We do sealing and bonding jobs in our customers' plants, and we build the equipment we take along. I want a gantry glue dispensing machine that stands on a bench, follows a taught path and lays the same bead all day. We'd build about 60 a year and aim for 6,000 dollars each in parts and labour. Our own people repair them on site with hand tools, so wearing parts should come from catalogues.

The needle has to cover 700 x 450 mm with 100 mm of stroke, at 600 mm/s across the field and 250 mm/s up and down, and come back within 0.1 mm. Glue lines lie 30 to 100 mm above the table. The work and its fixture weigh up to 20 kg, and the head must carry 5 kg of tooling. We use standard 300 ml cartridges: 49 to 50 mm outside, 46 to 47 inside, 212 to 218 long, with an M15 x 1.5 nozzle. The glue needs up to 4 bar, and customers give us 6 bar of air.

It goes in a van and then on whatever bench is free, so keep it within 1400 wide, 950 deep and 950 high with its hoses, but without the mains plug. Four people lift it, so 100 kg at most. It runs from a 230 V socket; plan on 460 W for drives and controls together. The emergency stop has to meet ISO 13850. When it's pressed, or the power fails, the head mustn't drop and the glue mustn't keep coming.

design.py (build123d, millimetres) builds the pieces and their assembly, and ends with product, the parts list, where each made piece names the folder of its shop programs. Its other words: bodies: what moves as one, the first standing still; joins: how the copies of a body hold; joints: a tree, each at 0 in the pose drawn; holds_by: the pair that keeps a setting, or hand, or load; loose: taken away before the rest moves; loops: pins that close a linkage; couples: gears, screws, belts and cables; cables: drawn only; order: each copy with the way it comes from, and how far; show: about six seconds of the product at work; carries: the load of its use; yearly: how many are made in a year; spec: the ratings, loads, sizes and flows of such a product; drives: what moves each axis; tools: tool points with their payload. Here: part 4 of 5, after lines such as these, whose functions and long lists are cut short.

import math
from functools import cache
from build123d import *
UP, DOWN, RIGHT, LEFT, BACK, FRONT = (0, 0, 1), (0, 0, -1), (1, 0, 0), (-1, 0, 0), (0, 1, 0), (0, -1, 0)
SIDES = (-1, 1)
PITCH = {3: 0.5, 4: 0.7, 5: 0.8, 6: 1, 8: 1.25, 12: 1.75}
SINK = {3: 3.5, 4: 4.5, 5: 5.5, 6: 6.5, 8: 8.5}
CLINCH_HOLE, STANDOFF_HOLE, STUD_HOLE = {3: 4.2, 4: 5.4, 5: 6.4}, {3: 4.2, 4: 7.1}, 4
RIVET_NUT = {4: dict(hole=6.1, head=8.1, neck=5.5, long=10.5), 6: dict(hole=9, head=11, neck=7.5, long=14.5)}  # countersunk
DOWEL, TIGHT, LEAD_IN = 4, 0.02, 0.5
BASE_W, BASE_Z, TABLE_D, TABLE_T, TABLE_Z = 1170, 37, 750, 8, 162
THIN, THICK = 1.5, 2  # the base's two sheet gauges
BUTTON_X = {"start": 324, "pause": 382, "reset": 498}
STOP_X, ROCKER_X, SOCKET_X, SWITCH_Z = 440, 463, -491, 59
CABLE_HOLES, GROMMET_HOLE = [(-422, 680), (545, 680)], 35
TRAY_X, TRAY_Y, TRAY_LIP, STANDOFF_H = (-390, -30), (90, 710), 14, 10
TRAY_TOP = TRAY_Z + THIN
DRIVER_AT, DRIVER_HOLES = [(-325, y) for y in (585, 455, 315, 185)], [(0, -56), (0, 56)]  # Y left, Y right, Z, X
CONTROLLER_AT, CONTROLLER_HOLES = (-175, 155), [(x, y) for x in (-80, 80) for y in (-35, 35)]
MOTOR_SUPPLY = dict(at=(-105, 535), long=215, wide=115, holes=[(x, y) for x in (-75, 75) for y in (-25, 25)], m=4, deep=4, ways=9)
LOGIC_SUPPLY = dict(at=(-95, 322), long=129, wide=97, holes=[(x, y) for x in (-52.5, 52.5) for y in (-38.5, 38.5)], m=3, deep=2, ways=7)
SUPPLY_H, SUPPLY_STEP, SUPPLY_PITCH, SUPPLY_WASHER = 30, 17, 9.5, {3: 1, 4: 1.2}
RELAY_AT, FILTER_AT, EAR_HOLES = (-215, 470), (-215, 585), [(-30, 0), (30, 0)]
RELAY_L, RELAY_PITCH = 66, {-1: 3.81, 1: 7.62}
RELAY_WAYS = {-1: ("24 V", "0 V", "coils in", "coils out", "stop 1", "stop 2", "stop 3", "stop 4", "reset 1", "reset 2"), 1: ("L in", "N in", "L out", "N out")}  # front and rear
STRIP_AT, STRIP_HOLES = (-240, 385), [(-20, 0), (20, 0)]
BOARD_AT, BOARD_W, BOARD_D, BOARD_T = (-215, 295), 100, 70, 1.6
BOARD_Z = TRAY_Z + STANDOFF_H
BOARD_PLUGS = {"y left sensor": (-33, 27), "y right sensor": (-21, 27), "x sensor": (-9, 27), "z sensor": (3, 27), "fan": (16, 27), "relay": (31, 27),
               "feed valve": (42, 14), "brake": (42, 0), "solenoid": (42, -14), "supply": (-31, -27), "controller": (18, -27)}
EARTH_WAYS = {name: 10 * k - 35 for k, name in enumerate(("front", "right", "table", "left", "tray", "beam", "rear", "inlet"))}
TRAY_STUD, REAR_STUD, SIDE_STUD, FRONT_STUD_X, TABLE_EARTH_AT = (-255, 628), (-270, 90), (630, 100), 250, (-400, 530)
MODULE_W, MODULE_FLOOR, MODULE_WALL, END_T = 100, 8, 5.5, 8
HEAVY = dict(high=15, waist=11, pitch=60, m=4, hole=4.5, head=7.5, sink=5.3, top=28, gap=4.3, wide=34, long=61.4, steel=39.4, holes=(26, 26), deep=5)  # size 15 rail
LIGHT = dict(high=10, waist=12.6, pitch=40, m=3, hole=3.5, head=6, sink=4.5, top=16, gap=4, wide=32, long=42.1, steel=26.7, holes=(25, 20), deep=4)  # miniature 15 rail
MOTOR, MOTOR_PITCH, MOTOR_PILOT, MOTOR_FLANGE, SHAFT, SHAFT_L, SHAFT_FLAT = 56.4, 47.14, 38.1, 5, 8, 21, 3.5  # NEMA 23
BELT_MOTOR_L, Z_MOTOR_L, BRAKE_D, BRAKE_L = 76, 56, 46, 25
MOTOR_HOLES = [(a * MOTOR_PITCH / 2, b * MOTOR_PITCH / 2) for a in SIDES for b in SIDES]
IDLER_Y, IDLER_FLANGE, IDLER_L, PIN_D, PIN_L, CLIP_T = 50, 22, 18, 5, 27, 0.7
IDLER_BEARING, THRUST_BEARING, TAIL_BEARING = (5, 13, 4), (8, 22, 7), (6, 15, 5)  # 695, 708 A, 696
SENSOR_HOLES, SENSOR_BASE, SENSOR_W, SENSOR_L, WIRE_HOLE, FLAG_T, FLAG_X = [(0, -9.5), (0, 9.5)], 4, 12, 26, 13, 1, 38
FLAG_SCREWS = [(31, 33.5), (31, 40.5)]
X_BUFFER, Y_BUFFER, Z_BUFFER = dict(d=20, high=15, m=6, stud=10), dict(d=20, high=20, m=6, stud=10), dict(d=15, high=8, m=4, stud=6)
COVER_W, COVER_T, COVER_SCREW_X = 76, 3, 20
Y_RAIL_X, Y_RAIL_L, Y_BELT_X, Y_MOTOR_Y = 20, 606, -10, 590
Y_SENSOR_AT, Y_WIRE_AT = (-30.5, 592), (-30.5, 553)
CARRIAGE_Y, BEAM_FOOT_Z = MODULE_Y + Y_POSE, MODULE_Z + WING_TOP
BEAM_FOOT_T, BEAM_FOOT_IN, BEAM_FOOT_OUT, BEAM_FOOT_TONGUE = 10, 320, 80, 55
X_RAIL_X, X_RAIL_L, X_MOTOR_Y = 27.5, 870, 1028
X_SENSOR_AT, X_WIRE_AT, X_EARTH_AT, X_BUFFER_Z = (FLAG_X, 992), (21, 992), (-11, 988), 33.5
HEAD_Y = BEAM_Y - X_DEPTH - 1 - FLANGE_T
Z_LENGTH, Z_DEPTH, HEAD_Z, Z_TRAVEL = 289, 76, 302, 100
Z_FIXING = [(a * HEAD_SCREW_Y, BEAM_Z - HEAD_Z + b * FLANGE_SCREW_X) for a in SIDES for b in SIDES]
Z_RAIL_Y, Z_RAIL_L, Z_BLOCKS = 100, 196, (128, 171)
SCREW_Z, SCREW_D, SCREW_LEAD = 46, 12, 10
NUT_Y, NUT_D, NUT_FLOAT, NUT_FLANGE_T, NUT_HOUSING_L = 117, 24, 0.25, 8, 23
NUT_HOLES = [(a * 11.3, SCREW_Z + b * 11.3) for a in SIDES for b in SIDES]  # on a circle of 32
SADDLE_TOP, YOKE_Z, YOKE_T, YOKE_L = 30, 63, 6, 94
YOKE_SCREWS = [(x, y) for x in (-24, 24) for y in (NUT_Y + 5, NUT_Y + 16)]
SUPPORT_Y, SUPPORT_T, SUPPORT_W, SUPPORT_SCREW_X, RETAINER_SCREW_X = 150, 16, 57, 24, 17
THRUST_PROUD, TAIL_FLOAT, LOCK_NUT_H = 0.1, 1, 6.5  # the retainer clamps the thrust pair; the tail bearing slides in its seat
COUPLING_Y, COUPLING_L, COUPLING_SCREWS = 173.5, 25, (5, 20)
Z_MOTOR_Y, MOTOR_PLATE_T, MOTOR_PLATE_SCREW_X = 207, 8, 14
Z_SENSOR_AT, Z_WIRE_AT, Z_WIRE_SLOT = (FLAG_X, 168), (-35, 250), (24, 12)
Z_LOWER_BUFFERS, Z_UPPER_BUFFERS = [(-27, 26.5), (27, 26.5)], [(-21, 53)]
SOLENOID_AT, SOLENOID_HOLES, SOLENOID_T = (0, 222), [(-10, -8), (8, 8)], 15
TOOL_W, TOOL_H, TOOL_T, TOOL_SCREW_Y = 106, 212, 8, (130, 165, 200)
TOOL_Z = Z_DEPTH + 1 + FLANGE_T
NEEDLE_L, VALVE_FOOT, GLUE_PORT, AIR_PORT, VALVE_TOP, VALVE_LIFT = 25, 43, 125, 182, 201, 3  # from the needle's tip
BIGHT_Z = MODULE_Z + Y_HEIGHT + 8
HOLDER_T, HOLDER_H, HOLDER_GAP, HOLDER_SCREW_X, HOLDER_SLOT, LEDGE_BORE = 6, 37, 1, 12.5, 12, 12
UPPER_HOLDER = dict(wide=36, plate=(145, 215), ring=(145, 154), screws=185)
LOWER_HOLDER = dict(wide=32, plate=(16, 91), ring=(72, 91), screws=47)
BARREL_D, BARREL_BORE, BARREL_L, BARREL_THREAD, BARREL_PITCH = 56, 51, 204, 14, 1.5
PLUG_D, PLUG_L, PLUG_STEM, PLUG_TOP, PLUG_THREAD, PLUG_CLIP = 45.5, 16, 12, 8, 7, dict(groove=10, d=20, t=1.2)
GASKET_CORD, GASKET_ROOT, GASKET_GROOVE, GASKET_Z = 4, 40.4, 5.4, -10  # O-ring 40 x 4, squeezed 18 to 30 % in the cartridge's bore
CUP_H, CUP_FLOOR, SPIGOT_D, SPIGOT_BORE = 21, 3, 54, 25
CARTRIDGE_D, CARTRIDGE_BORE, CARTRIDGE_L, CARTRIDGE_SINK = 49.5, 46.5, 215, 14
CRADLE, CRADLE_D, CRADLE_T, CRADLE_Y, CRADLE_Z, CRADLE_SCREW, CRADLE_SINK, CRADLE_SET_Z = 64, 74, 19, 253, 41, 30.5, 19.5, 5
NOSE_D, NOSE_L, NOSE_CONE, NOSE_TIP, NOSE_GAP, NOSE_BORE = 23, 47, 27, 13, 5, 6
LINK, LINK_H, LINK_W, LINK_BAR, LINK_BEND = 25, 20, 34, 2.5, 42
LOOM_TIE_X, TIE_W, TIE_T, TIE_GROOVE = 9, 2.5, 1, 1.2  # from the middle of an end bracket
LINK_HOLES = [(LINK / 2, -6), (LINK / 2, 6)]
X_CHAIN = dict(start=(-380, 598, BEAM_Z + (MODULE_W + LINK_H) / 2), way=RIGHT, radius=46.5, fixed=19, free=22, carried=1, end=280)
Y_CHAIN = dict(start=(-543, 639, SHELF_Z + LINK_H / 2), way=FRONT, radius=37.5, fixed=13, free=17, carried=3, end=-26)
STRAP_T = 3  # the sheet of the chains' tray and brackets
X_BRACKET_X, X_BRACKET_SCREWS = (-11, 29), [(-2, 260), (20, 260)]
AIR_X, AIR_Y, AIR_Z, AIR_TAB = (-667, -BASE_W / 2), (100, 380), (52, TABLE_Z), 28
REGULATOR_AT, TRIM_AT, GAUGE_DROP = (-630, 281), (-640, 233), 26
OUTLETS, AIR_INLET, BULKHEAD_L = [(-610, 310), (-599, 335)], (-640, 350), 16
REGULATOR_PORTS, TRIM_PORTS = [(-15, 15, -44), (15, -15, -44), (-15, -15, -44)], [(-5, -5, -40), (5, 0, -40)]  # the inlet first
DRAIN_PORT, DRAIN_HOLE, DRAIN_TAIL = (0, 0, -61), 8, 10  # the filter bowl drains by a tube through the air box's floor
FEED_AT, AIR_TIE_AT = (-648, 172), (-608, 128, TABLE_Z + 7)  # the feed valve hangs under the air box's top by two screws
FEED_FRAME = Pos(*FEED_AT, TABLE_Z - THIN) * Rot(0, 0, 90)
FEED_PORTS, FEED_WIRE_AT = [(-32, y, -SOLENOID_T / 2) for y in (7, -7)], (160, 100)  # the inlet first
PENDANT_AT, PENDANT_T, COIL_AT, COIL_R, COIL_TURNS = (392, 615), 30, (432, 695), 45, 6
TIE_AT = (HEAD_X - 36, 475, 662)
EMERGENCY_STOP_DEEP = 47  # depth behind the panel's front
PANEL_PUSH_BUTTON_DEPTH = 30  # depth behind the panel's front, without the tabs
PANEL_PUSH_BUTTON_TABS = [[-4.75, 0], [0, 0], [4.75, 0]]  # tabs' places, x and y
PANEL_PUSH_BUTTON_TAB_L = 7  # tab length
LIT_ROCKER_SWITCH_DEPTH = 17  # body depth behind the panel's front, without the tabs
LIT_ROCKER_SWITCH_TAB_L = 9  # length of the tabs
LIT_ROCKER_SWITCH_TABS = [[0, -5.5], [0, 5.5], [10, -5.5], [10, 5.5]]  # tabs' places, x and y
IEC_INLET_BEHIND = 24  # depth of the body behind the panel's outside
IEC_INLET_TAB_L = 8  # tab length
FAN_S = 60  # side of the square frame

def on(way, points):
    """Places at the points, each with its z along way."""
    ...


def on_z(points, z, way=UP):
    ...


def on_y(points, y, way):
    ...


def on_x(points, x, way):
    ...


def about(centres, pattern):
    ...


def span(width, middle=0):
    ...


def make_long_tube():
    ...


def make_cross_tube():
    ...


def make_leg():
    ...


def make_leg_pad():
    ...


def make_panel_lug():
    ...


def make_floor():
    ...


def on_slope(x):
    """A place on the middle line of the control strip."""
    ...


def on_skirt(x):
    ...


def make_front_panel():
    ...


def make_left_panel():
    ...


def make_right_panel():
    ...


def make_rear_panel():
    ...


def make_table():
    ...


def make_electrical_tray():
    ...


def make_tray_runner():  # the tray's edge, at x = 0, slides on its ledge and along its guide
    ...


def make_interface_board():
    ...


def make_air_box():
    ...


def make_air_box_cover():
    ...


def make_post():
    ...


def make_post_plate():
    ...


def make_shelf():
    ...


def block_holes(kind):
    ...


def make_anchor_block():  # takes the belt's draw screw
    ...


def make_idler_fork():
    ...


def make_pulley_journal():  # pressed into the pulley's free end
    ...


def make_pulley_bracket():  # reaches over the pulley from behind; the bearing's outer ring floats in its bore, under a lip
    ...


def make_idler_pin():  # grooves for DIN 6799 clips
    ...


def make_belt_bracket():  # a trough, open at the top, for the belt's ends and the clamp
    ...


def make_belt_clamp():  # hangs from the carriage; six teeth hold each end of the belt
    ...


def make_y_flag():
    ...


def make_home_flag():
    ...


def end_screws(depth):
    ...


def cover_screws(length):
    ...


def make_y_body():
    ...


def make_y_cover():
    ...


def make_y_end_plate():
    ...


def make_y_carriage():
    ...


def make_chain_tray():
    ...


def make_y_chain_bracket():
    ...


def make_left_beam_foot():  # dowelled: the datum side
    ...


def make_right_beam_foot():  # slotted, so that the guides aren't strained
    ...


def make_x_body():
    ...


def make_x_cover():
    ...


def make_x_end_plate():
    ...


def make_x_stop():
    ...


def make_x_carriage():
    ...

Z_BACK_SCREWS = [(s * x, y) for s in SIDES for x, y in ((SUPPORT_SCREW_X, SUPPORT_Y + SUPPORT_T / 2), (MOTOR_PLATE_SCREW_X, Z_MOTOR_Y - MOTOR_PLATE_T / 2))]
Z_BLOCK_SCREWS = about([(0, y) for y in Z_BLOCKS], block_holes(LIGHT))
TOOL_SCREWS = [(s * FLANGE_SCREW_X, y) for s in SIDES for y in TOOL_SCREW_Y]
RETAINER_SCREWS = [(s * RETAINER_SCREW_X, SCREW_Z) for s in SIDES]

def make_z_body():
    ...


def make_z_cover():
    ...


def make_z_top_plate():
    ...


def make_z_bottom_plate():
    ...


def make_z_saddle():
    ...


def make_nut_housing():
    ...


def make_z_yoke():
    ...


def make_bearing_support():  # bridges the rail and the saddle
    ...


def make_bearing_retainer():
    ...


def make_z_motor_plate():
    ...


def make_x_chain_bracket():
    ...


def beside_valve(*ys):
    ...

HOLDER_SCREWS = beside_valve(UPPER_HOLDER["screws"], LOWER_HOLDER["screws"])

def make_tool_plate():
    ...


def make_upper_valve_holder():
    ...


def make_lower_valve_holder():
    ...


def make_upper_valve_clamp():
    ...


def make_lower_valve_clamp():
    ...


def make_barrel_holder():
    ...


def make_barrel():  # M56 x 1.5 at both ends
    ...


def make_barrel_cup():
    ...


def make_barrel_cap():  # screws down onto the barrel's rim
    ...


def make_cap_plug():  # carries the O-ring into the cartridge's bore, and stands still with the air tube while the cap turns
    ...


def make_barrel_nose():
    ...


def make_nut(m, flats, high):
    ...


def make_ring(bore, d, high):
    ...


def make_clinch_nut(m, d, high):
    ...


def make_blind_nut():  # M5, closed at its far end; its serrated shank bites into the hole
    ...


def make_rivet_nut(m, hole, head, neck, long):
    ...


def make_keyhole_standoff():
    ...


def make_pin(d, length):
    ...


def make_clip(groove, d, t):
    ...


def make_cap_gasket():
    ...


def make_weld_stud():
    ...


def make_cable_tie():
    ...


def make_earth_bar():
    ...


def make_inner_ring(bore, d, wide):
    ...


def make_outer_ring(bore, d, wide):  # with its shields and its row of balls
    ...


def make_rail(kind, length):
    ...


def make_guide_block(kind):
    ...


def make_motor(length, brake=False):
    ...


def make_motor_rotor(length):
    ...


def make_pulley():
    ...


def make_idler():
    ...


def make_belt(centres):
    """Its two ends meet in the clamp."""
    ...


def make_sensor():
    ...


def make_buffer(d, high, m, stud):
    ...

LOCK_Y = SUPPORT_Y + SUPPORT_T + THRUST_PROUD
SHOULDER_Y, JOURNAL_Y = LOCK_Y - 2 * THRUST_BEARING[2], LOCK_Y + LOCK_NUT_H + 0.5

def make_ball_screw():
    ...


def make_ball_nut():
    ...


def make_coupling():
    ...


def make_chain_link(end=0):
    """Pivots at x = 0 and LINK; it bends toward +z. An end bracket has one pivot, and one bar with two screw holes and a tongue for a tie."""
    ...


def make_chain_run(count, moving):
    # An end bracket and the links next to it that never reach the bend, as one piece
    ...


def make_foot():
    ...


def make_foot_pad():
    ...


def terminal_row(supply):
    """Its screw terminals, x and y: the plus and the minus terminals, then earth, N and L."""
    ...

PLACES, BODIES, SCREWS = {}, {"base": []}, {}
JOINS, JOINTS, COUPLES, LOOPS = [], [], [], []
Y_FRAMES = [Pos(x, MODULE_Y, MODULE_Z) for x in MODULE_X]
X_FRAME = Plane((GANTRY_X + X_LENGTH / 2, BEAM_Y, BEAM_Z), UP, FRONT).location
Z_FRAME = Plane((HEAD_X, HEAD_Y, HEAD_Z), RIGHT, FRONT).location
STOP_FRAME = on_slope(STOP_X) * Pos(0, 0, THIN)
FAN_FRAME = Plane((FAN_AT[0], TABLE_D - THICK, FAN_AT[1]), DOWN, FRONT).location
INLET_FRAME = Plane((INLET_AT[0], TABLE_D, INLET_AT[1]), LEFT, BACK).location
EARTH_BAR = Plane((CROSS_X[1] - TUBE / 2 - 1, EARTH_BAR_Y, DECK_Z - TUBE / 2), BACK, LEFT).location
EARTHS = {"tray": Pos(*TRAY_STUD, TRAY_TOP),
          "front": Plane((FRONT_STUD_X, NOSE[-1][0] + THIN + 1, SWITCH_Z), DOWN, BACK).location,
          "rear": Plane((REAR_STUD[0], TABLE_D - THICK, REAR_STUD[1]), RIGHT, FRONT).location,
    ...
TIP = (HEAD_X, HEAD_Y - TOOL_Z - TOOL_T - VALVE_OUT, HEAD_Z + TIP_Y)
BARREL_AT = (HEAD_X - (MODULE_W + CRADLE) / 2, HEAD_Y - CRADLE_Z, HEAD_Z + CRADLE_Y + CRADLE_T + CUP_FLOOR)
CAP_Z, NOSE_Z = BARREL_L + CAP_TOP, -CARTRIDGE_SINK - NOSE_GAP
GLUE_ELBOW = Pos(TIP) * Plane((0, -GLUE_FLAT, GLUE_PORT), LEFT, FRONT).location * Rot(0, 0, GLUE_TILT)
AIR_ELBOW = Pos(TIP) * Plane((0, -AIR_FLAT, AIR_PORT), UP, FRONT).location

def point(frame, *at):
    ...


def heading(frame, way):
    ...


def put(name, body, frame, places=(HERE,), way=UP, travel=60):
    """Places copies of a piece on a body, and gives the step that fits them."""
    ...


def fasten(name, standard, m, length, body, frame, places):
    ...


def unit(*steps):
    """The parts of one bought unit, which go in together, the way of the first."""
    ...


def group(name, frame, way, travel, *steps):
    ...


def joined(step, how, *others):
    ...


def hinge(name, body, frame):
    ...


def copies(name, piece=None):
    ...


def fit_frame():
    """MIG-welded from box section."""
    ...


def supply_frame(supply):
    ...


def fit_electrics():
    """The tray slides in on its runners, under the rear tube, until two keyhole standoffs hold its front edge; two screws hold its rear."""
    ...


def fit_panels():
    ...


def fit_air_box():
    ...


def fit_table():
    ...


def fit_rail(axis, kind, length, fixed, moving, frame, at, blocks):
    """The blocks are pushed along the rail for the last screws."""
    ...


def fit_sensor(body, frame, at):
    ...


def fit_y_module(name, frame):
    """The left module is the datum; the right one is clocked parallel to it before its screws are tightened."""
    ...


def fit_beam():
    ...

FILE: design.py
def fit_z_slide():
    frame = Z_FRAME
    axis = frame * Plane((0, 0, SCREW_Z), UP, BACK).location  # z along the screw, x to the front
    motor, tail = axis * Pos(0, 0, Z_MOTOR_Y) * Rot(180, 0, 0), axis * Pos(0, 0, -TAIL_BEARING[2])
    flag, top = frame * Pos(0, NUT_Y + NUT_HOUSING_L), frame * Pos(0, Z_LENGTH) * Rot(0, 0, 180)
    hinge("z rotor", "head", axis * Pos(0, 0, SHOULDER_Y))
    COUPLES.append({"follows": "z rotor", "drive": "z", "ratio": -360 / SCREW_LEAD, "between": ["Ball screw-1", "Ball nut-1"], "unit": True})
    return [*group("z unit", frame, UP, 60,
                   put("Z body", "head", frame),
                   *fit_rail("Z", LIGHT, Z_RAIL_L, "head", "slide", frame, (0, Z_RAIL_Y), Z_BLOCKS),
                   put("Z saddle", "slide", frame),
                   fasten("Z block screw", "ISO4762", 3, 6, "slide", frame, on_z(Z_BLOCK_SCREWS, SADDLE_TOP - SINK[3])),
                   *fit_sensor("head", frame, Z_SENSOR_AT),
                   put("Slot grommet", "head", frame * Pos(Z_WIRE_AT), way=DOWN),
                   *group("z screw", frame, UP, 80,
                          unit(put("Ball screw", "z rotor", axis), put("Ball nut", "slide", axis * Pos(0, 0, NUT_Y))),
                          put("Nut housing", "slide", frame, way=BACK, travel=80),
                          # These are tightened last, with the slide at the top, where the nut has found the screw's line
                          fasten("Nut screw", "ISO7380", 4, 16, "slide", frame, on_y(NUT_HOLES, NUT_Y - NUT_FLANGE_T, FRONT)),
                          put("Home flag", "slide", flag, way=BACK),
                          fasten("Flag screw", "ISO7380", 3, 6, "slide", flag, on_y(FLAG_SCREWS, FLAG_T, BACK)),
                          *group("z support", frame, BACK, 60,
                                 put("Bearing support", "head", frame),
                                 put("Buffer", "head", frame, on_y(Z_UPPER_BUFFERS, SUPPORT_Y, FRONT), FRONT)),
                          *[unit(put("Thrust bearing", "head", at), put("Thrust bearing ring", "z rotor", at)) for at in (axis * Pos(0, 0, SHOULDER_Y + k * THRUST_BEARING[2]) for k in range(2))],
                          put("Bearing nut", "z rotor", axis * Pos(0, 0, LOCK_Y)),
                          put("Bearing retainer", "head", frame * Pos(0, LOCK_Y), way=BACK),
                          fasten("Retainer screw", "ISO4762", 3, 8, "head", frame, on_y(RETAINER_SCREWS, LOCK_Y + THICK, BACK)),
                          put("Coupling", "z rotor", axis * Pos(0, 0, COUPLING_Y)),
                          unit(put("Tail bearing", "head", tail, way=DOWN), joined(put("Tail bearing ring", "z rotor", tail), "press", "Ball screw-1"))),
                   put("Z motor plate", "head", frame, travel=100),
                   fasten("Support screw", "ISO4762", 4, 16, "head", frame, on_z(Z_BACK_SCREWS, 0, DOWN)),
                   unit(put("Z motor", "head", motor * Rot(0, 0, -90), way=DOWN, travel=110), put("Z motor rotor", "z rotor", motor)),
                   fasten("Motor screw", "ISO4762", 5, 12, "head", motor, on_z(MOTOR_HOLES, -MOTOR_FLANGE, DOWN)),
                   fasten("Coupling screw", "ISO4026", 4, 6, "z rotor", axis, on(RIGHT, [(flat + 6, 0, COUPLING_Y + z) for flat, z in zip((2.5, SHAFT_FLAT), COUPLING_SCREWS)])),
                   *group("z foot", frame, FRONT, 40,
                          put("Z bottom plate", "head", frame),
                          put("Buffer", "head", frame, on_y(Z_LOWER_BUFFERS, 0, BACK), BACK)),
                   put("Z top plate", "head", top, way=FRONT),
                   *[fasten("End screw", "ISO7380", 3, 16, "head", end, on_y(end_screws(Z_DEPTH), -END_T, FRONT)) for end in (frame, top)],
                   put("X chain bracket", "head", frame, way=DOWN),
                   fasten("Bracket screw", "ISO7380", 4, 10, "head", frame, on_z(X_BRACKET_SCREWS, -STRAP_T, DOWN)),
                   put("Solenoid valve", "head", frame * Pos(SOLENOID_AT), way=DOWN),
                   fasten("Solenoid screw", "ISO7380", 3, 20, "head", frame, on_z(about([SOLENOID_AT], SOLENOID_HOLES), -SOLENOID_T, DOWN))),
            fasten("Module screw", "ISO4762", 5, 16, "head", frame, on_z(Z_FIXING, MODULE_FLOOR)),
            put("Z yoke", "slide", frame),
            fasten("Yoke screw", "ISO4762", 4, 45, "slide", frame, on_z(YOKE_SCREWS, YOKE_Z + YOKE_T)),
            put("Z cover", "head", frame * Pos(0, 0, Z_DEPTH)),
            fasten("Cover screw", "ISO7380", 3, 10, "head", frame, on_z(cover_screws(Z_LENGTH), Z_DEPTH + COVER_T))]


def fit_dispenser():
    plate, face = Z_FRAME * Pos(0, 0, TOOL_Z), Z_FRAME * Pos(0, 0, TOOL_Z + TOOL_T)
    tip, barrel, plug = Pos(TIP), Pos(BARREL_AT), Pos(BARREL_AT) * Pos(0, 0, BARREL_L)
    cradle, cartridge = barrel * Pos(0, 0, -CUP_FLOOR - CRADLE_T), barrel * Pos(0, 0, -CARTRIDGE_SINK)
    return [put("Tool plate", "slide", plate),
            fasten("Tool screw", "ISO4762", 5, 12, "slide", plate, on_z(TOOL_SCREWS, TOOL_T - 5)),
            put("Upper valve holder", "slide", face),
            put("Lower valve holder", "slide", face),
            fasten("Holder screw", "ISO4762", 3, 12, "slide", face, on_z(HOLDER_SCREWS, HOLDER_T)),
            *group("valve", face, UP, 60,
                   unit(put("Valve", "slide", tip), put("Valve stem", "valve stem", tip)),
                   joined(put("Needle", "slide", tip, way=DOWN), "press", "Valve-1"),  # a Luer taper, locked by a quarter turn
                   put("Glue elbow", "slide", GLUE_ELBOW),
                   put("Air elbow", "slide", AIR_ELBOW),
                   put("Air fitting", "slide", tip * Pos(0, 0, VALVE_TOP))),
            joined(put("Upper valve clamp", "slide", face), "clamp", "Valve-1"),
            joined(put("Lower valve clamp", "slide", face), "clamp", "Valve-1"),
            fasten("Valve screw", "ISO4762", 3, 20, "slide", face, on_z(beside_valve(*[sum(h["ring"]) / 2 for h in (UPPER_HOLDER, LOWER_HOLDER)]), HOLDER_H)),
            put("Barrel holder", "head", cradle, way=LEFT),
            fasten("Barrel holder screw", "ISO4762", 4, 50, "head", cradle, on_x([(y, CRADLE_T / 2) for y in span(2 * CRADLE_SCREW)], CRADLE_SINK - CRADLE / 2, LEFT)),
            put("Barrel cup", "head", barrel * Pos(0, 0, -CUP_FLOOR)),
            fasten("Barrel set screw", "ISO4026", 5, 5, "head", cradle, on_x([(0, CRADLE_SET_Z)], 0.05 - SPIGOT_D / 2 - 5, LEFT)),
            put("Barrel", "head", barrel * Pos(0, 0, BARREL_L / 2)),
            unit(put("Cartridge", "head", cartridge, travel=250), put("Cartridge plunger", "head", cartridge)),
            put("Barrel nose", "head", barrel * Pos(0, 0, NOSE_Z), way=DOWN),
            put("Glue fitting", "head", barrel * Pos(0, 0, NOSE_Z - NOSE_L) * Rot(180, 0, 0)),
            *group("cap", plug, UP, 60,
                   put("Cap plug", "head", plug),
                   put("Cap gasket", "head", plug * Pos(0, 0, GASKET_Z), way=DOWN),
                   put("Barrel cap", "head", barrel * Pos(0, 0, CAP_Z)),
                   put("Cap clip", "head", barrel * Pos(0, 0, CAP_Z), way=LEFT),
                   put("Air fitting", "head", plug * Pos(0, 0, PLUG_TOP))),
            *[{"put": put("Cable tie", body, place)["put"], "in_place": "tied"} for body, place in (("slide", Pos(TIE_AT)), ("base", Pos(AIR_TIE_AT) * Rot(90, 0, 0)))]]


def chain_links(chain, shift=0):
    """Each link's first pivot and its angle, along and up from the fixed end, with the moving end shifted."""
    r, count, end = chain["radius"], chain["fixed"] + chain["free"] + chain["carried"], chain["end"] + shift

    def path(s):
        a = min(max((s - bend) / r, 0), math.pi)
        return min(s, bend) + r * math.sin(a) - max(s - bend - math.pi * r, 0), r - r * math.cos(a)

    bend = (count * LINK + end - math.pi * r) / 2
    for _ in range(5):
        pins, s = [(0, 0)], 0
        for _ in range(count):
            for _ in range(6):
                s += LINK - math.dist(pins[-1], path(s))
            pins.append(path(s))
        bend += (end - pins[-1][0]) / 2
    return [(*a, math.degrees(math.atan2(abs(b[1] - a[1]), b[0] - a[0]))) for a, b in zip(pins, pins[1:])]


def chain_bends(axis, chain, shift=0):
    angles = [a for _, _, a in chain_links(chain, shift)][chain["fixed"] - 1:]
    return {f"{axis} link {k + 1}": angles[k + 1] - angles[k] for k in range(chain["free"])}


def chain_places(axis, chain, fixed, moving):
    """Each link's body and place."""
    frame = Plane(chain["start"], chain["way"], UP).location
    bodies = [fixed] * chain["fixed"] + list(chain_bends(axis, chain)) + [moving] * chain["carried"]
    return [(body, frame * Pos(s, 0, z) * Rot(0, -a, 0)) for body, (s, z, a) in zip(bodies, chain_links(chain))]


def fit_chain(axis, chain, fixed, moving):
    links, first, title = chain_places(axis, chain, fixed, moving), chain["fixed"], axis.upper()
    carried = links[-chain["carried"]][1]
    names = put(f"{title} chain fixed end", *links[0])["put"]
    for k, (name, angle) in enumerate(chain_bends(axis, chain).items(), first):
        names += put(f"{title} chain link", *links[k])["put"]
        sag = 2 * (k == first + chain["free"] - 2)
        JOINTS.append({"name": name, "type": "hinge", "on": links[k - 1][0], "moves": name, "at": point(links[k][1], 0, 0, 0), "axis": heading(links[k][1], FRONT),
                       "range": [round(-angle - sag, 2), round(LINK_BEND - angle, 2)], "limp": True})
    names += put(f"{title} chain moving end", moving, carried)["put"]
    LOOPS.append({"between": [name, moving], "at": point(carried, 0, 0, 0), "axis": heading(carried, FRONT)})
    ties = [put("Loom tie", body, place * Pos(LINK / 2 + s * LOOM_TIE_X, 0) * Rot(90 + 90 * s, 0, 0))["put"] for s, (body, place) in zip(SIDES, (links[0], links[-1]))]
    return [*[{"put": [name], "in_place": "opened"} for name in names],  # the links come snapped together, and the chain is laid in whole
            fasten("Chain screw", "ISO7380", 3, 6, fixed, links[0][1], on_z(LINK_HOLES, LINK_BAR - LINK_H / 2)),
            fasten("Chain screw", "ISO7380", 3, 6, moving, links[-1][1], on_z(LINK_HOLES, LINK_H / 2 - LINK_BAR, DOWN)),
            *[{"put": tie, "in_place": "tied"} for tie in ties]]


def fit_pendant():
    """It is held in the hand for teaching."""
    return [unit(*[put(name, "pendant", Pos(*PENDANT_AT, TABLE_Z), way=FRONT, travel=40) for name in ("Pendant", "Pendant screen", "Pendant keys", "Pendant handle")]),
            joined(put("Pendant plug", "base", Pos(*COIL_AT, TABLE_Z) * Pos(COIL_R + 22, 7), travel=30), "rests", "Table-1")]


ORDER = [*fit_frame(), *fit_electrics(), *fit_panels(), *fit_air_box(), *fit_table(),
         *fit_y_module("y left", Y_FRAMES[0]), *fit_y_module("y right", Y_FRAMES[1]), *fit_beam(), *fit_chain("y", Y_CHAIN, "base", "beam"),
         *fit_z_slide(), *fit_chain("x", X_CHAIN, "beam", "head"), *fit_dispenser(), *fit_pendant()]



MOTOR_CABLE, LEAD, SIGNAL, CORE, FINE, AIR_TUBE, GLUE_TUBE = 6, 3, 4, 2.5, 1.5, 4, 8
BEND = 3.5  # radius, in diameters
LANES = {"x motor": (-9, -3), "z motor": (-2.5, -3), "valve air": (4, -3.5), "barrel air": (9, -3.5), "y left motor": (6, -3),
         "z sensor": (-9, 3.5), "brake": (-5, 3.5), "x sensor": (-1, 3.5), "solenoid": (3, 3.5), "y left sensor": (7, 3.5), "earth": (10, 3.5)}  # across and up in the loom
LOOM_Z, LOOM_X, LOOM_Y = 205, -408, (722, 665)  # over the table, and round the X motor
TERMINAL_Z = TRAY_TOP + 18


def run(body, d, *corners):
    """Points and directions along straight runs with rounded corners."""
    path = [Vector(*corner) for corner in corners]
    ways = [(b - a).normalized() for a, b in zip(path, path[1:])]
    stations = [(path[0], ways[0])]
    for corner, a, b in zip(path[1:], ways, ways[1:]):
        reach = BEND * d * max(0.5, math.tan(math.radians(a.get_angle(b)) / 2))
        stations += [(corner - a * reach, a), (corner + b * reach, b)]
    stations.append((path[-1], ways[-1]))
    kept = [here for here, following in zip(stations, stations[1:]) if (following[0] - here[0]).dot(here[1]) > 0.5] + stations[-1:]
    return [[body, [round(v, 1) for v in at], [round(v, 3) for v in way]] for at, way in kept]


def cable(d, colour, *parts):
    return {"d": d, "finish": colour + " plastic", "through": [station for part in parts for station in part]}


def wire(d, colour, *corners):
    return cable(d, colour, run("base", d, *corners))


def pair(lead):
    """A lead as its two cores, side by side."""
    return [cable(lead["d"] / 2, colour, [[body, [round(v + 0.55 * s, 2) for v in at], way] for body, at, way in lead["through"]]) for s, colour in zip(SIDES, ("red", "black"))]


def over(z, start, *rest):
    """Up from the first point to the height z, across by the points between, and down to the last."""
    return [start, *[(p[0], p[1], z) for p in (start, *rest)], rest[-1]]


def ahead(at, way, length):
    return tuple(Vector(*at) + Vector(*way) * length)


def plug(name):
    return (*about([BOARD_AT], [BOARD_PLUGS[name]])[0], BOARD_Z + BOARD_T + 1)


def driver_terminal(k, y):
    return DRIVER_AT[k][0] - 49.75, DRIVER_AT[k][1] + y, TERMINAL_Z


def controller_terminal(x, side):
    return CONTROLLER_AT[0] + x, CONTROLLER_AT[1] + side * 62, TERMINAL_Z


def supply_terminal(supply, k, side=0):
    """A terminal, and the corner in front of it. From the right: L, N, earth, then the minus and the plus terminals; two wires lie side by side."""
    x, y = terminal_row(supply)[::-1][k]
    return [point(supply_frame(supply), x + out, y + side * CORE / 2, SUPPLY_H - 9.5) for out in (0, 22 + 3 * side)]


def pole(k, side):
    """A way into the terminal strip, and the corner in front of it. Poles 0 to 2 are minus, 3 to 5 plus."""
    return [(STRIP_AT[0] - 25 + 10 * k, STRIP_AT[1] + side * out, TRAY_TOP + 4) for out in (5, 20)]


def out_of(frame, *at):
    """A terminal, and the corner in front of it along the frame's z."""
    return [point(frame * Pos(0, 0, out), *at) for out in (0, 16)]


def inlet_tab(x, y):
    return out_of(INLET_FRAME * Rot(0, 180, 0), x, y, IEC_INLET_BEHIND + IEC_INLET_TAB_L)


def bridge(d, colour, z, start, end, *between):
    """A wire from one terminal to another, at the height z between their corners."""
    return wire(d, colour, *start[:-1], *over(z, start[-1], *between, end[-1]), *end[:-1])


def tab(at, x, y):
    """A push-on tab, and the corner in front of it."""
    return [(at[0] + x, at[1] + y + math.copysign(out, y), TERMINAL_Z) for out in (0, 11)]


def relay_way(name):
    """A terminal of the stop relay, and the corner in front of it."""
    side, ways = next(end for end in RELAY_WAYS.items() if name in end[1])
    return tab(RELAY_AT, (ways.index(name) - (len(ways) - 1) / 2) * RELAY_PITCH[side], side * (RELAY_L / 2 + 12))


def earth_way(name):
    """Out of the earth bar, and a little down."""
    return [point(EARTH_BAR, EARTH_WAYS[name], down, out) for down, out in ((0, 5), (0, 25), (14, 60))]


def earth_wiring():
    tag = {name: out_of(frame, 0, 12, 5) for name, frame in EARTHS.items()}
    way = {name: earth_way(name) for name in EARTH_WAYS}
    inlet, z = inlet_tab(0, 7), way["inlet"][-1][2]
    runs = [[*inlet, (*inlet[1][:2], z), *way["inlet"][::-1]],
            [*way["rear"], (tag["rear"][0][0], *way["rear"][-1][1:]), ahead(tag["rear"][1], FRONT, 30), tag["rear"][0]],
            [*way["tray"], (*tag["tray"][0][:2], z), tag["tray"][0]],
            [*way["left"], (-380, *way["left"][-1][1:]), (-440, *tag["left"][0][1:]), tag["left"][0]],
            [*way["table"], (TABLE_EARTH_AT[0], *way["table"][-1][1:]), (*tag["table"][0][:2], z), tag["table"][0]],
            [*way["right"][:2], (*way["right"][1][:2], 100), *tag["right"][::-1]],
            [*way["front"][:2], (*way["front"][1][:2], 100), (tag["front"][0][0], way["front"][1][1], 88), (tag["front"][0][0], 300, SWITCH_Z), tag["front"][0]]]
    return [*[wire(CORE, "green-yellow", *corners) for corners in runs],
            bridge(CORE, "green-yellow", 103, [ahead(tag["tray"][0], FRONT, 3)], supply_terminal(MOTOR_SUPPLY, 2, -1), (-180, 610), (-180, 490)),
            bridge(CORE, "green-yellow", 90, supply_terminal(MOTOR_SUPPLY, 2, 1), supply_terminal(LOGIC_SUPPLY, 2))]


def power_wiring():
    wires = []
    for k, (s, core, colour) in enumerate(zip(SIDES, "LN", ("brown", "blue"))):
        line, load, supply = tab(FILTER_AT, 5 * s, 34), tab(FILTER_AT, 5 * s, -34), supply_terminal(LOGIC_SUPPLY, k, -1)
        feed, switched = [point(on_skirt(ROCKER_X), x, y, -LIT_ROCKER_SWITCH_DEPTH - LIT_ROCKER_SWITCH_TAB_L) for x, y in LIT_ROCKER_SWITCH_TABS[k::2]]
        z = 94 + 4 * k
        wires += [wire(CORE, colour, *inlet_tab(7 * s, 3), *line[::-1]),
                  wire(CORE, colour, *load, (*load[1][:2], z), (feed[0], load[1][1], z), (feed[0], 100, feed[2]), feed),
                  wire(CORE, colour, switched, (switched[0], 100, switched[2]), (switched[0], supply[1][1], z), (*supply[1][:2], z), *supply[::-1]),
                  bridge(CORE, colour, 90, supply_terminal(LOGIC_SUPPLY, k, 1), relay_way(core + " in"), (-180 + 4 * k, 400)),
                  bridge(CORE, colour, 87, relay_way(core + " out"), supply_terminal(MOTOR_SUPPLY, k))]
    wires += [bridge(CORE, "red", 92, supply_terminal(MOTOR_SUPPLY, 8), pole(5, 1)),
              bridge(CORE, "black", 92, supply_terminal(MOTOR_SUPPLY, 4), pole(2, -1), (-150, 385), (-215, 385)),
              bridge(CORE, "red", 90, supply_terminal(LOGIC_SUPPLY, 6), [ahead(plug("supply"), LEFT, 2)]),
              bridge(CORE, "black", 94, supply_terminal(LOGIC_SUPPLY, 4), [ahead(plug("supply"), RIGHT, 2)])]
    for k, (way, side) in enumerate(((1, 1), (0, 1), (0, -1), (1, -1))):
        for colour, start, end in (("black", pole(way, side), driver_terminal(k, 12.3)), ("red", pole(way + 3, side), driver_terminal(k, 17.4))):
            wires.append(bridge(CORE, colour, 97 + 3 * (colour == "red"), start, [end, ahead(end, LEFT, 11)], (start[1][0], end[1])))
    return wires


def signal_wiring():
    fan, link = point(FAN_FRAME, 0, -FAN_S / 2, 2), controller_terminal(0, 1)
    socket, port, behind = point(on_skirt(SOCKET_X), 0, 0, -THIN - 10), controller_terminal(-45, -1), heading(STOP_FRAME, DOWN)
    coil = point(FEED_FRAME, 26, 0, -SOLENOID_T)
    wires = [*[bridge(FINE, colour, 104, [ahead(plug("relay"), RIGHT, 2.5 * k - 3.75)], relay_way(RELAY_WAYS[-1][k])) for k, colour in enumerate(("red", "black", "red", "red"))],
             *pair(wire(LEAD, "grey", *over(FEED_WIRE_AT[1], plug("feed valve"), (-500, FEED_WIRE_AT[0]), (-600, FEED_WIRE_AT[0]), coil))),
             *pair(wire(LEAD, "grey", *over(108, plug("fan"), (-170, 400), (-170, 690), ahead(fan, LEFT, 40)), fan)),
             bridge(SIGNAL, "grey", 99, [plug("controller")], [link, ahead(link, BACK, 15)]),
             wire(SIGNAL, "grey", port, ahead(port, FRONT, 25), (SOCKET_X, port[1] - 25, TERMINAL_Z), ahead(socket, BACK, 40), socket)]
    for k, (x, y) in enumerate(((-5, -14), (-5, 14), (5, 14), (5, -14))):  # both terminals of both stop contacts
        start, end = relay_way(f"stop {k + 1}"), point(STOP_FRAME, x, y, 1 - EMERGENCY_STOP_DEEP)
        z, under = 113 - 1.5 * k, ahead(end, behind, 10)
        wires.append(wire(FINE, "yellow", *start, (*start[1][:2], z), (start[1][0], 340, z), (end[0], 340, z), ahead(under, BACK, 100), under, end))
    for k in range(len(DRIVER_AT)):
        start, end = controller_terminal(-33 - 8 * k, 1), driver_terminal(k, -30)
        wires.append(bridge(SIGNAL, "grey", 114 + 5 * k, [start, ahead(start, BACK, 15)], [end, ahead(end, LEFT, 15)], (start[0], end[1])))
    for k, (name, x) in enumerate(BUTTON_X.items()):
        for j, at in enumerate(PANEL_PUSH_BUTTON_TABS[:2]):
            end = point(on_slope(x), *at, -PANEL_PUSH_BUTTON_DEPTH - PANEL_PUSH_BUTTON_TAB_L)
            under = ahead(end, behind, 12)
            if name == "reset":
                start, z = relay_way(f"reset {j + 1}"), 106 - 1.5 * j
                way = [*start, (*start[1][:2], z), (start[1][0], 346, z), (end[0], 346, z), ahead(under, BACK, 100)]
            else:
                start = controller_terminal(58.3 - 3.81 * (3 * k - j), -1)
                turn = ahead(start, FRONT, 18 + 6 * k - 2 * j)
                way = [start, turn, (end[0], turn[1], under[2])]
            wires.append(wire(FINE, "grey", *way, under, end))
    return wires


def lane(axis, name):
    """Through each link of a drag chain from the last fixed one on; the loom lies upside down in the X chain."""
    chain, bodies, sense = (X_CHAIN, ("beam", "head"), -1) if axis == "x" else (Y_CHAIN, ("base", "beam"), 1)
    return [[body, point(place, LINK / 2, *(sense * v for v in LANES[name])), heading(place, RIGHT)] for body, place in chain_places(axis, chain, *bodies)[chain["fixed"] - 1:]]


def in_grommet(name, z):
    return (*about(CABLE_HOLES[:1], [LANES[name]])[0], z)


def from_driver(k, name):
    end = driver_terminal(k, 30)
    foot = in_grommet(name, TERMINAL_Z)
    return [end, (foot[0], *end[1:]), foot]


def from_board(name, z):
    top = in_grommet(name, z)
    return [plug(name), (*plug(name)[:2], z), (plug(name)[0], top[1], z), top]


def into_y_chain(name, z):
    """Up behind the chain's fixed end, from the height z."""
    (u, v), (x, y, floor) = LANES[name], Y_CHAIN["start"]
    rear = CABLE_HOLES[0][1] + v
    return [(x + u, rear, z), (x + u, rear, floor + v), (x + u, y, floor + v)]


def to_beam(name, d, *start):
    z = LOOM_Z + LANES[name][0]
    return run("base", d, *start, in_grommet(name, z), *into_y_chain(name, z)) + lane("y", name)


def round_motor(name):
    """From the Y chain's moving end to the X chain's fixed end."""
    (u, v), (rear, riser), (_, y, z) = LANES[name], LOOM_Y, X_CHAIN["start"]
    start, x, low = ahead(lane("y", name)[-1][1], BACK, LINK), LOOM_X - u, BEAM_FOOT_Z + 2 * BEAM_FOOT_T - v
    return [start, (start[0], rear - u, start[2]), (x, rear - u, low), (x, riser - v, low), (x, riser - v, z - v), (x, y - u, z - v), (X_CHAIN["start"][0] + LINK / 2, y - u, z - v)]


def to_head(name, d, *end):
    start = ahead(lane("x", name)[-1][1], LEFT, 5)
    return run("beam", d, *round_motor(name)) + lane("x", name) + run("head", d, start, (end[0][0], *start[1:]), *end)

def axis_wiring():
    (left, right), grommet = Y_FRAMES, CABLE_HOLES[1]
    plugs = [point(frame, Y_BELT_X, Y_MOTOR_Y - MOTOR / 2 - 5, 2 - BELT_MOTOR_L) for frame in Y_FRAMES]
    x_plug, second = point(X_FRAME, 5, X_MOTOR_Y - MOTOR / 2 - 5, 2 - BELT_MOTOR_L), driver_terminal(1, 30)
    lead_z, brake_y, (hole_x, hole_y) = MODULE_FLOOR + 2.5, Z_MOTOR_Y + Z_MOTOR_L + 8.5, Z_WIRE_AT

    def y_sensor(frame):
        x, y = Y_WIRE_AT[0] - 2, Y_WIRE_AT[1] - 3.5
        return [point(frame, x, y, -90), point(frame, x, y, lead_z), point(frame, x, Y_SENSOR_AT[1] - SENSOR_L / 2, lead_z)]

    def behind_z(name, x, y):
        return point(Z_FRAME, x, y, HEAD_Y - X_CHAIN["start"][1] + LANES[name][0])

    x_motor, x_sensor, earth = round_motor("x motor"), round_motor("x sensor"), round_motor("earth")
    bar, tag = earth_way("beam"), out_of(EARTHS["beam"], 0, 12, 5)
    x_hole = point(X_FRAME, X_WIRE_AT[0] - 3.5, X_WIRE_AT[1], lead_z)
    near, far = ahead((*grommet, 0), LEFT, 4)[:2], ahead((*grommet, 0), FRONT, 7)[:2]
    return [
        wire(MOTOR_CABLE, "black", *from_driver(0, "y left motor"), in_grommet("y left motor", 180), ahead(plugs[0], DOWN, 18), plugs[0]),
        wire(MOTOR_CABLE, "black", second, ahead(second, LEFT, 32), (second[0] - 32, 560, 84), (second[0] - 32, 668, 84), (*near, 84), (*near, 182), ahead(plugs[1], DOWN, 16), plugs[1]),
        wire(LEAD, "grey", *from_board("y left sensor", 134), in_grommet("y left sensor", 185), *y_sensor(left)),
        wire(LEAD, "grey", plug("y right sensor"), (*plug("y right sensor")[:2], 109), (plug("y right sensor")[0], far[1], 109), (*far, 109), (*far, 178), *y_sensor(right)),
        cable(MOTOR_CABLE, "black", to_beam("x motor", MOTOR_CABLE, *from_driver(3, "x motor")),
              run("beam", MOTOR_CABLE, *x_motor[:2], (x_plug[0], *x_motor[2][1:]), (x_plug[0], x_motor[1][1], x_plug[2]), x_plug)),
        cable(LEAD, "grey", to_beam("x sensor", LEAD, *from_board("x sensor", 137.5)),
              run("beam", LEAD, *x_sensor[:4], (*x_sensor[3][:2], x_hole[2]), ahead(x_hole, BACK, 22), x_hole, point(X_FRAME, X_SENSOR_AT[0] - SENSOR_W / 2, X_SENSOR_AT[1], lead_z))),
        cable(CORE, "green-yellow", to_beam("earth", CORE, *bar, (-300, *bar[-1][1:]), in_grommet("earth", bar[-1][2])),
              run("beam", CORE, *earth[:4], (*earth[3][:2], tag[1][2]), *tag[::-1])),
        cable(MOTOR_CABLE, "black", to_beam("z motor", MOTOR_CABLE, *from_driver(2, "z motor")),
              to_head("z motor", MOTOR_CABLE, behind_z("z motor", hole_x + 2, hole_y - 3), *[point(Z_FRAME, hole_x + 2, *at) for at in ((hole_y - 3, 16), (Z_MOTOR_Y + Z_MOTOR_L - 9, SCREW_Z - 7))])),
        *pair(cable(LEAD, "grey", to_beam("brake", LEAD, *from_board("brake", 130.5)),
                    to_head("brake", LEAD, behind_z("brake", hole_x - 3, hole_y + 4), *[point(Z_FRAME, *at) for at in ((hole_x - 3, hole_y + 4, 14), (-33, brake_y, 34), (-33, brake_y, SCREW_Z - 4))]))),
        cable(LEAD, "grey", to_beam("z sensor", LEAD, *from_board("z sensor", 127)),
              to_head("z sensor", LEAD, behind_z("z sensor", hole_x - 3, hole_y - 4),
                      *[point(Z_FRAME, *at) for at in ((hole_x - 3, hole_y - 4, 13), (FLAG_X, hole_y - 4, 13), (FLAG_X, Z_SENSOR_AT[1] + SENSOR_L / 2, lead_z))])),
        *pair(cable(LEAD, "grey", to_beam("solenoid", LEAD, *from_board("solenoid", 141)),
                    to_head("solenoid", LEAD, behind_z("solenoid", -28, SOLENOID_AT[1] + 6), behind_z("solenoid", 26, SOLENOID_AT[1] + 6), point(Z_FRAME, 26, SOLENOID_AT[1] + 6, -SOLENOID_T)))),
    ]


def tubing():
    def from_air_box(k, name):
        """Forward over the air box, and back along the table's edge."""
        (x, y), z, front = OUTLETS[k], TABLE_Z + 3, AIR_Y[0] + 8 * k
        chain, tied = into_y_chain(name, z), ahead(AIR_TIE_AT, RIGHT, SIDES[k] * AIR_TUBE / 2)
        return run("base", AIR_TUBE, (x, y - 8, TABLE_Z + 13), (x, y - 60, TABLE_Z + 13), ahead(tied, BACK, 30), (tied[0], front, tied[2]),
                   (chain[0][0] - 12, front, z), (chain[0][0], 600, z), ahead(chain[0], FRONT, 16), *chain[1:]) + lane("y", name)

    def port(x, y):
        return point(Z_FRAME * Pos(SOLENOID_AT), x, y, -SOLENOID_T / 2)

    def to_valve(x, side, mouth):
        """In a loop over the housing, which gives the slide its travel. The tie only pairs the two tubes, and rides with them and the valve."""
        start, loop_x = port(x, 10), TIE_AT[0] + side * AIR_TUBE / 2
        *loop, (_, tied, way) = run("head", AIR_TUBE, start, ahead(start, UP, 70), (loop_x - 12, 545, 724), (loop_x - 2, TIE_AT[1], 724), (loop_x, *TIE_AT[1:]))
        return cable(AIR_TUBE, "#e6e8ea", loop, [["slide", tied, way], ["slide", list(ahead(mouth, UP, 22)), DOWN], ["slide", mouth, DOWN]])

    cap, outlet, supply = ahead(BARREL_AT, UP, BARREL_L + PLUG_TOP + 3), ahead(BARREL_AT, UP, NOSE_Z - NOSE_L - 3), port(-29, 0)
    inlet, barrel_out, valve_out = [(*at, TABLE_Z - 6) for at in (AIR_INLET, *OUTLETS)]
    regulator, trim = [[point(Pos(*at, TABLE_Z), *port) for port in ports] for at, ports in ((REGULATOR_AT, REGULATOR_PORTS), (TRIM_AT, TRIM_PORTS))]
    feed_in, feed_out = [[point(FEED_FRAME, x - out, y, z) for out in (0, 23)] for x, y, z in FEED_PORTS]
    return [
        wire(AIR_TUBE, "blue", *over(94, inlet, regulator[0])),
        wire(AIR_TUBE, "blue", *over(90, regulator[1], valve_out)),
        wire(AIR_TUBE, "blue", *over(94, regulator[2], trim[0])),
        wire(AIR_TUBE, "blue", point(Pos(*REGULATOR_AT, TABLE_Z), *DRAIN_PORT), (*REGULATOR_AT, AIR_Z[0] - DRAIN_TAIL)),
        bridge(AIR_TUBE, "blue", 84, feed_in, [trim[1]]),
        bridge(AIR_TUBE, "blue", 76, feed_out, [barrel_out]),
        cable(AIR_TUBE, "#e6e8ea", from_air_box(1, "valve air"), to_head("valve air", AIR_TUBE, ahead(supply, LEFT, 26), supply)),
        cable(AIR_TUBE, "#e6e8ea", from_air_box(0, "barrel air"), to_head("barrel air", AIR_TUBE, (cap[0] + 22, 580, 700), (cap[0] + 12, cap[1] + 34, 834), (*cap[:2], 834), cap)),
        to_valve(-25, -1, point(AIR_ELBOW, 8, 0, 12)),
        to_valve(-16, 1, point(Pos(TIP), 0, 0, VALVE_TOP + 3)),
        cable(GLUE_TUBE, "white", [["head", outlet, DOWN], ["head", ahead(outlet, DOWN, 12), DOWN]],
              run("slide", GLUE_TUBE, (outlet[0] - 16, 490, BIGHT_Z + 45), (outlet[0] - 26, 476, BIGHT_Z), point(GLUE_ELBOW, 100, 0, 15), point(GLUE_ELBOW, 8, 0, 15))),
    ]


def pendant_lead():
    turns = [Pos(*COIL_AT, TABLE_Z + 3 + 1.4 * k) * Rot(0, 0, 90 * k) * Pos(COIL_R, 0) for k in range(4 * COIL_TURNS)]
    return cable(5, "black", [["pendant", (PENDANT_AT[0] + 20, PENDANT_AT[1] + PENDANT_T / 2, TABLE_Z + 9), BACK]],
                 [["base", point(turn, 0, 0, 0), heading(turn, BACK)] for turn in turns], [["base", point(PLACES["Pendant plug"][0], 0, 0, 7.5), BACK]])


CABLES = [*earth_wiring(), *power_wiring(), *signal_wiring(), *axis_wiring(), *tubing(), pendant_lead()]


def bead():
    def pose(x, y):
        move = {"x": x, "y": y}
        for axis, chain, shift in (("x", X_CHAIN, x), ("y", Y_CHAIN, -y)):
            drawn = chain_bends(axis, chain)
            move |= {name: round(angle - drawn[name], 4) for name, angle in chain_bends(axis, chain, shift).items() if name != f"{axis} link {chain['free'] - 1}"}
        return move

    def line(a, b, speed):
        count = math.ceil(max(abs(b[0] - a[0]), abs(b[1] - a[1])) / 12)
        return [{"move": pose(*(p + (q - p) * (k + 1) / count for p, q in zip(a, b))), "seconds": round(math.dist(a, b) / count / speed, 3), "steady": True} for k in range(count)]

    corners = [(-100, -90), (300, -90), (300, -330), (-100, -330), (-100, -90)]
    return [*line((0, 0), corners[0], 350), {"move": {"z": -Z_TRAVEL}, "seconds": 0.6}, {"move": {"valve": VALVE_LIFT}, "seconds": 0.1},
            *[step for a, b in zip(corners, corners[1:]) for step in line(a, b, 300)],
            {"move": {"valve": 0}, "seconds": 0.1}, {"move": {"z": 0}, "seconds": 0.6}, *line(corners[0], (0, 0), 350)]


def made(name, material, finish, **more):
    return {name: {"folder": name.lower().replace(" ", "_"), "material": material, "finish": finish, **more}}


def bought(title, material, finish, grams, *threads, **more):
    return {"bought": title, "material": material, "finish": finish, "grams": grams, **({"threads": list(threads)} if threads else {}), **more}


def thread(male, d, start, end, pitch=None):
    """Between two points, or two heights on the piece's axis."""
    start, end = [(0, 0, p) if isinstance(p, (int, float)) else p for p in (start, end)]
    return {"male": male, "d": d, "pitch": pitch or PITCH[d], "from": start, "to": end}


def tapped(points, m, z0, z1):
    return [thread(False, m, (x, y, z0), (x, y, z1)) for x, y in points]


def rivet_nut(m, grams):
    return bought(f"countersunk rivet nut M{m}, flush, for a 2 mm wall", "steel", "zinc steel", grams, thread(False, m, -RIVET_NUT[m]["neck"], -RIVET_NUT[m]["long"]))


def buffer(grams, d, high, m, stud):
    return bought(f"rubber stop buffer {d} x {high}, 70 Shore A, with stud M{m} x {stud}", "rubber", "black rubber", grams, thread(True, m, -stud, 0))


def guide(axis, kind, title, rail_grams, block_grams):
    return {f"{axis} rail": bought(title, "bearing steel", "ground steel", rail_grams),
            f"{axis} block": bought(title, "bearing steel", "ground steel", block_grams, *tapped(block_holes(kind), kind["m"], kind["top"], kind["top"] - kind["deep"]))}


def drag_chain(axis, chain):
    title = f"drag chain 15 x 25, R35, {chain['fixed'] + chain['free'] + chain['carried']} links"
    return {f"{axis} chain {part}": bought(title, "PA6-GF30", "black plastic", 7 * count) for part, count in (("fixed end", chain["fixed"]), ("link", 1), ("moving end", chain["carried"]))}


PLATE, PROFILE, STEEL, SHEET = "aluminium 6061-T6", "aluminium 6063-T6", "mild steel S235", "aluminium 5052-H32"
SILVER, BLACK, PAINT = "anodised aluminium", "#161617 anodised aluminium", "#cdd1d5 paint"
BELT_MOTOR = "NEMA stepper motor 23, 56 x 76, D shaft 8, 1.9 N m, 2.8 A"
Z_MOTOR = "stepper motor, frame 57, 1.2 N m, 2.8 A, with spring-applied brake 0.5 N m, 24 V"
BALL_SCREW = f"ball screw and nut 12 x 10, {SHOULDER_Y:g} between the shoulders, ends machined"
BUTTON = "panel push button 19 mm, momentary, flush, 5 A"
STOP = "emergency stop button 22 mm, low 30 mm head, twist release, 2 NC"
ROCKER = "lit rocker switch 32 x 25, cut-out 30.2 x 22.2, 2-pole, 16 A, 230 V"
FAN = "axial fan 60 x 60 x 25, 24 V, 38 m3/h"
FOOT = "levelling foot M12 x 40, steel base 52 with rubber pad"
VALVE = "needle dispensing valve 18 mm, with double-acting air cylinder, bore 14, 7 bar"
REGULATOR, TRIM = "filter regulator with gauge and automatic drain, panel mount, 4 mm ports, 7 bar", "miniature relieving regulator with gauge, panel mount, 4 mm ports, 4 bar"
SUPPLY_36, SUPPLY_24 = "enclosed power supply 36 V 350 W, 9.7 A, 215 x 115 x 30", "enclosed power supply 24 V 108 W, 4.5 A, 129 x 97 x 30"
IDLER = "toothed idler pulley HTD 3M, 20 teeth, 15 mm belt, with two ball bearings, bore 5"
CARTRIDGE, PENDANT = "glue cartridge 300 ml", "teach pendant for the motion controller"

if __name__ == "__main__":
    assembly = Compound(children=[
        *copies("Long tube", make_long_tube()),  # Long tube
        *copies("Cross tube", make_cross_tube()),  # Cross tube
        *copies("Leg", make_leg()),  # Leg
        *copies("Leg pad", make_leg_pad()),  # Leg pad
        *copies("Panel lug", make_panel_lug()),  # Panel lug
        *copies("Floor", make_floor()),  # Floor
        *copies("Left panel", make_left_panel()),  # Left panel
        *copies("Right panel", make_right_panel()),  # Right panel
        *copies("Rear panel", make_rear_panel()),  # Rear panel
        *copies("Air box", make_air_box()),  # Air box
        *copies("Air box cover", make_air_box_cover()),  # Air box cover
        *copies("Front panel", make_front_panel()),  # Front panel
        *copies("Electrical tray", make_electrical_tray()),  # Electrical tray
        *copies("Tray runner", make_tray_runner()),  # Tray runner
        *copies("Interface board", make_interface_board()),  # Interface board
        *copies("Table", make_table()),  # Table
        *copies("Post", make_post()),  # Post
        *copies("Y body", make_y_body()),  # Y body
        *copies("Y cover", make_y_cover()),  # Y cover
        *copies("X body", make_x_body()),  # X body
        *copies("X cover", make_x_cover()),  # X cover
        *copies("Z body", make_z_body()),  # Z body
        *copies("Z cover", make_z_cover()),  # Z cover
        *copies("Post plate", make_post_plate()),  # Post plate
        *copies("Shelf", make_shelf()),  # Shelf
        *copies("Anchor block", make_anchor_block()),  # Anchor block
        *copies("Idler fork", make_idler_fork()),  # Idler fork
        *copies("Pulley bracket", make_pulley_bracket()),  # Pulley bracket
        *copies("Pulley journal", make_pulley_journal()),  # Pulley journal
        *copies("Idler", make_idler()),  # Idler
        *copies("Belt bracket", make_belt_bracket()),  # Belt bracket
        *copies("Belt clamp", make_belt_clamp()),  # Belt clamp
        *copies("Y carriage", make_y_carriage()),  # Y carriage
        *copies("Left beam foot", make_left_beam_foot()),  # Left beam foot
        *copies("Right beam foot", make_right_beam_foot()),  # Right beam foot
        *copies("X end plate", make_x_end_plate()),  # X end plate
        *copies("X carriage", make_x_carriage()),  # X carriage
        *copies("X stop", make_x_stop()),  # X stop
        *copies("Z top plate", make_z_top_plate()),  # Z top plate
        *copies("Z bottom plate", make_z_bottom_plate()),  # Z bottom plate
        *copies("Z saddle", make_z_saddle()),  # Z saddle
        *copies("Nut housing", make_nut_housing()),  # Nut housing
        *copies("Z yoke", make_z_yoke()),  # Z yoke
        *copies("Bearing support", make_bearing_support()),  # Bearing support
        *copies("Z motor plate", make_z_motor_plate()),  # Z motor plate
        *copies("Tool plate", make_tool_plate()),  # Tool plate
        *copies("Upper valve holder", make_upper_valve_holder()),  # Upper valve holder
        *copies("Lower valve holder", make_lower_valve_holder()),  # Lower valve holder
        *copies("Upper valve clamp", make_upper_valve_clamp()),  # Upper valve clamp
        *copies("Lower valve clamp", make_lower_valve_clamp()),  # Lower valve clamp
        *copies("Barrel nose", make_barrel_nose()),  # Barrel nose
        *copies("Y end plate", make_y_end_plate()),  # Y end plate
        *copies("Barrel holder", make_barrel_holder()),  # Barrel holder
        *copies("Idler pin", make_idler_pin()),  # Idler pin
        *copies("Cap gasket", make_cap_gasket()),  # Cap gasket
        *copies("Y flag", make_y_flag()),  # Y flag
        *copies("Home flag", make_home_flag()),  # Home flag
        *copies("Bearing retainer", make_bearing_retainer()),  # Bearing retainer
        *copies("Chain tray", make_chain_tray()),  # Chain tray
        *copies("Y chain bracket", make_y_chain_bracket()),  # Y chain bracket
        *copies("X chain bracket", make_x_chain_bracket()),  # X chain bracket
        *copies("Barrel", make_barrel()),  # Barrel
        *copies("Barrel cup", make_barrel_cup()),  # Barrel cup
        *copies("Barrel cap", make_barrel_cap()),  # Barrel cap
        *copies("Cap plug", make_cap_plug()),  # Cap plug
        *copies("Cap clip", make_clip(**PLUG_CLIP)),  # Cap clip
        *copies("Y rail", make_rail(HEAVY, Y_RAIL_L)),  # Y rail
        *copies("Y block", make_guide_block(HEAVY)),  # Y block
        *copies("X rail", make_rail(LIGHT, X_RAIL_L)),  # X rail
        *copies("X block", make_guide_block(LIGHT)),  # X block
        *copies("Z rail", make_rail(LIGHT, Z_RAIL_L)),  # Z rail
        *copies("Z block", make_guide_block(LIGHT)),  # Z block
        *copies("X chain fixed end", make_chain_run(X_CHAIN["fixed"], False)),  # X chain fixed end
        *copies("X chain link", make_chain_link()),  # X chain link
        *copies("X chain moving end", make_chain_run(X_CHAIN["carried"], True)),  # X chain moving end
        *copies("Y chain fixed end", make_chain_run(Y_CHAIN["fixed"], False)),  # Y chain fixed end
        *copies("Y chain link", make_chain_link()),  # Y chain link
        *copies("Y chain moving end", make_chain_run(Y_CHAIN["carried"], True)),  # Y chain moving end
        *copies("Belt motor", make_motor(BELT_MOTOR_L)),  # Belt motor
        *copies("Belt motor rotor", make_motor_rotor(BELT_MOTOR_L)),  # Belt motor rotor
        *copies("Z motor", make_motor(Z_MOTOR_L, brake=True)),  # Z motor
        *copies("Z motor rotor", make_motor_rotor(Z_MOTOR_L)),  # Z motor rotor
        *copies("Pulley", make_pulley()),  # Pulley
        *copies("Pulley bearing", make_outer_ring(*TAIL_BEARING)),  # Pulley bearing
        *copies("Pulley bearing ring", make_inner_ring(*TAIL_BEARING)),  # Pulley bearing ring
        *copies("Y belt", make_belt(Y_MOTOR_Y - IDLER_Y)),  # Y belt
        *copies("X belt", make_belt(X_MOTOR_Y - IDLER_Y)),  # X belt
        *copies("Idler bearing", make_outer_ring(*IDLER_BEARING)),  # Idler bearing
        *copies("Idler bearing ring", make_inner_ring(*IDLER_BEARING)),  # Idler bearing ring
        *copies("Idler clip", make_clip(4, 9, CLIP_T)),  # Idler clip
        *copies("Ball screw", make_ball_screw()),  # Ball screw
        *copies("Ball nut", make_ball_nut()),  # Ball nut
        *copies("Thrust bearing", make_outer_ring(*THRUST_BEARING)),  # Thrust bearing
        *copies("Thrust bearing ring", make_inner_ring(*THRUST_BEARING)),  # Thrust bearing ring
        *copies("Tail bearing", make_outer_ring(*TAIL_BEARING)),  # Tail bearing
        *copies("Tail bearing ring", make_inner_ring(*TAIL_BEARING)),  # Tail bearing ring
        *copies("Bearing nut", make_nut(8, 13, LOCK_NUT_H)),  # Bearing nut
        *copies("Coupling", make_coupling()),  # Coupling
        *copies("Home sensor", make_sensor()),  # Home sensor
        *copies("Buffer", make_buffer(**Z_BUFFER)),  # Buffer
        *copies("X buffer", make_buffer(**X_BUFFER)),  # X buffer
        *copies("Y buffer", make_buffer(**Y_BUFFER)),  # Y buffer
        *copies("Dowel", make_pin(DOWEL, 16)),  # Dowel
        *copies("Foot", make_foot()),  # Foot
        *copies("Foot pad", make_foot_pad()),  # Foot pad
        *copies("Foot nut", make_nut(12, 18, 6)),  # Foot nut
        *copies("Rivet nut M4", make_rivet_nut(4, **RIVET_NUT[4])),  # Rivet nut M4
        *copies("Rivet nut M6", make_rivet_nut(6, **RIVET_NUT[6])),  # Rivet nut M6
        *copies("Clinch nut", make_clinch_nut(4, 7.9, 2)),  # Clinch nut
        *copies("Small clinch nut", make_clinch_nut(3, 6.3, 1.5)),  # Small clinch nut
        *copies("Fixture nut", make_blind_nut()),  # Fixture nut
        *copies("Keyhole standoff", make_keyhole_standoff()),  # Keyhole standoff
        *copies("Tray standoff", make_ring(4, STANDOFF_HOLE[4], STANDOFF_H)),  # Tray standoff
        *copies("Board standoff", make_ring(3, STANDOFF_HOLE[3], STANDOFF_H)),  # Board standoff
        *copies("Earth stud", make_pin(4, 12)),  # Earth stud
        *copies("Weld stud", make_weld_stud()),  # Weld stud
        *copies("Earth bar", make_earth_bar()),  # Earth bar
        *copies("Earth washer", make_ring(4.3, 8, 0.5)),  # Earth washer
        *copies("Cable tie", make_cable_tie()),  # Cable tie
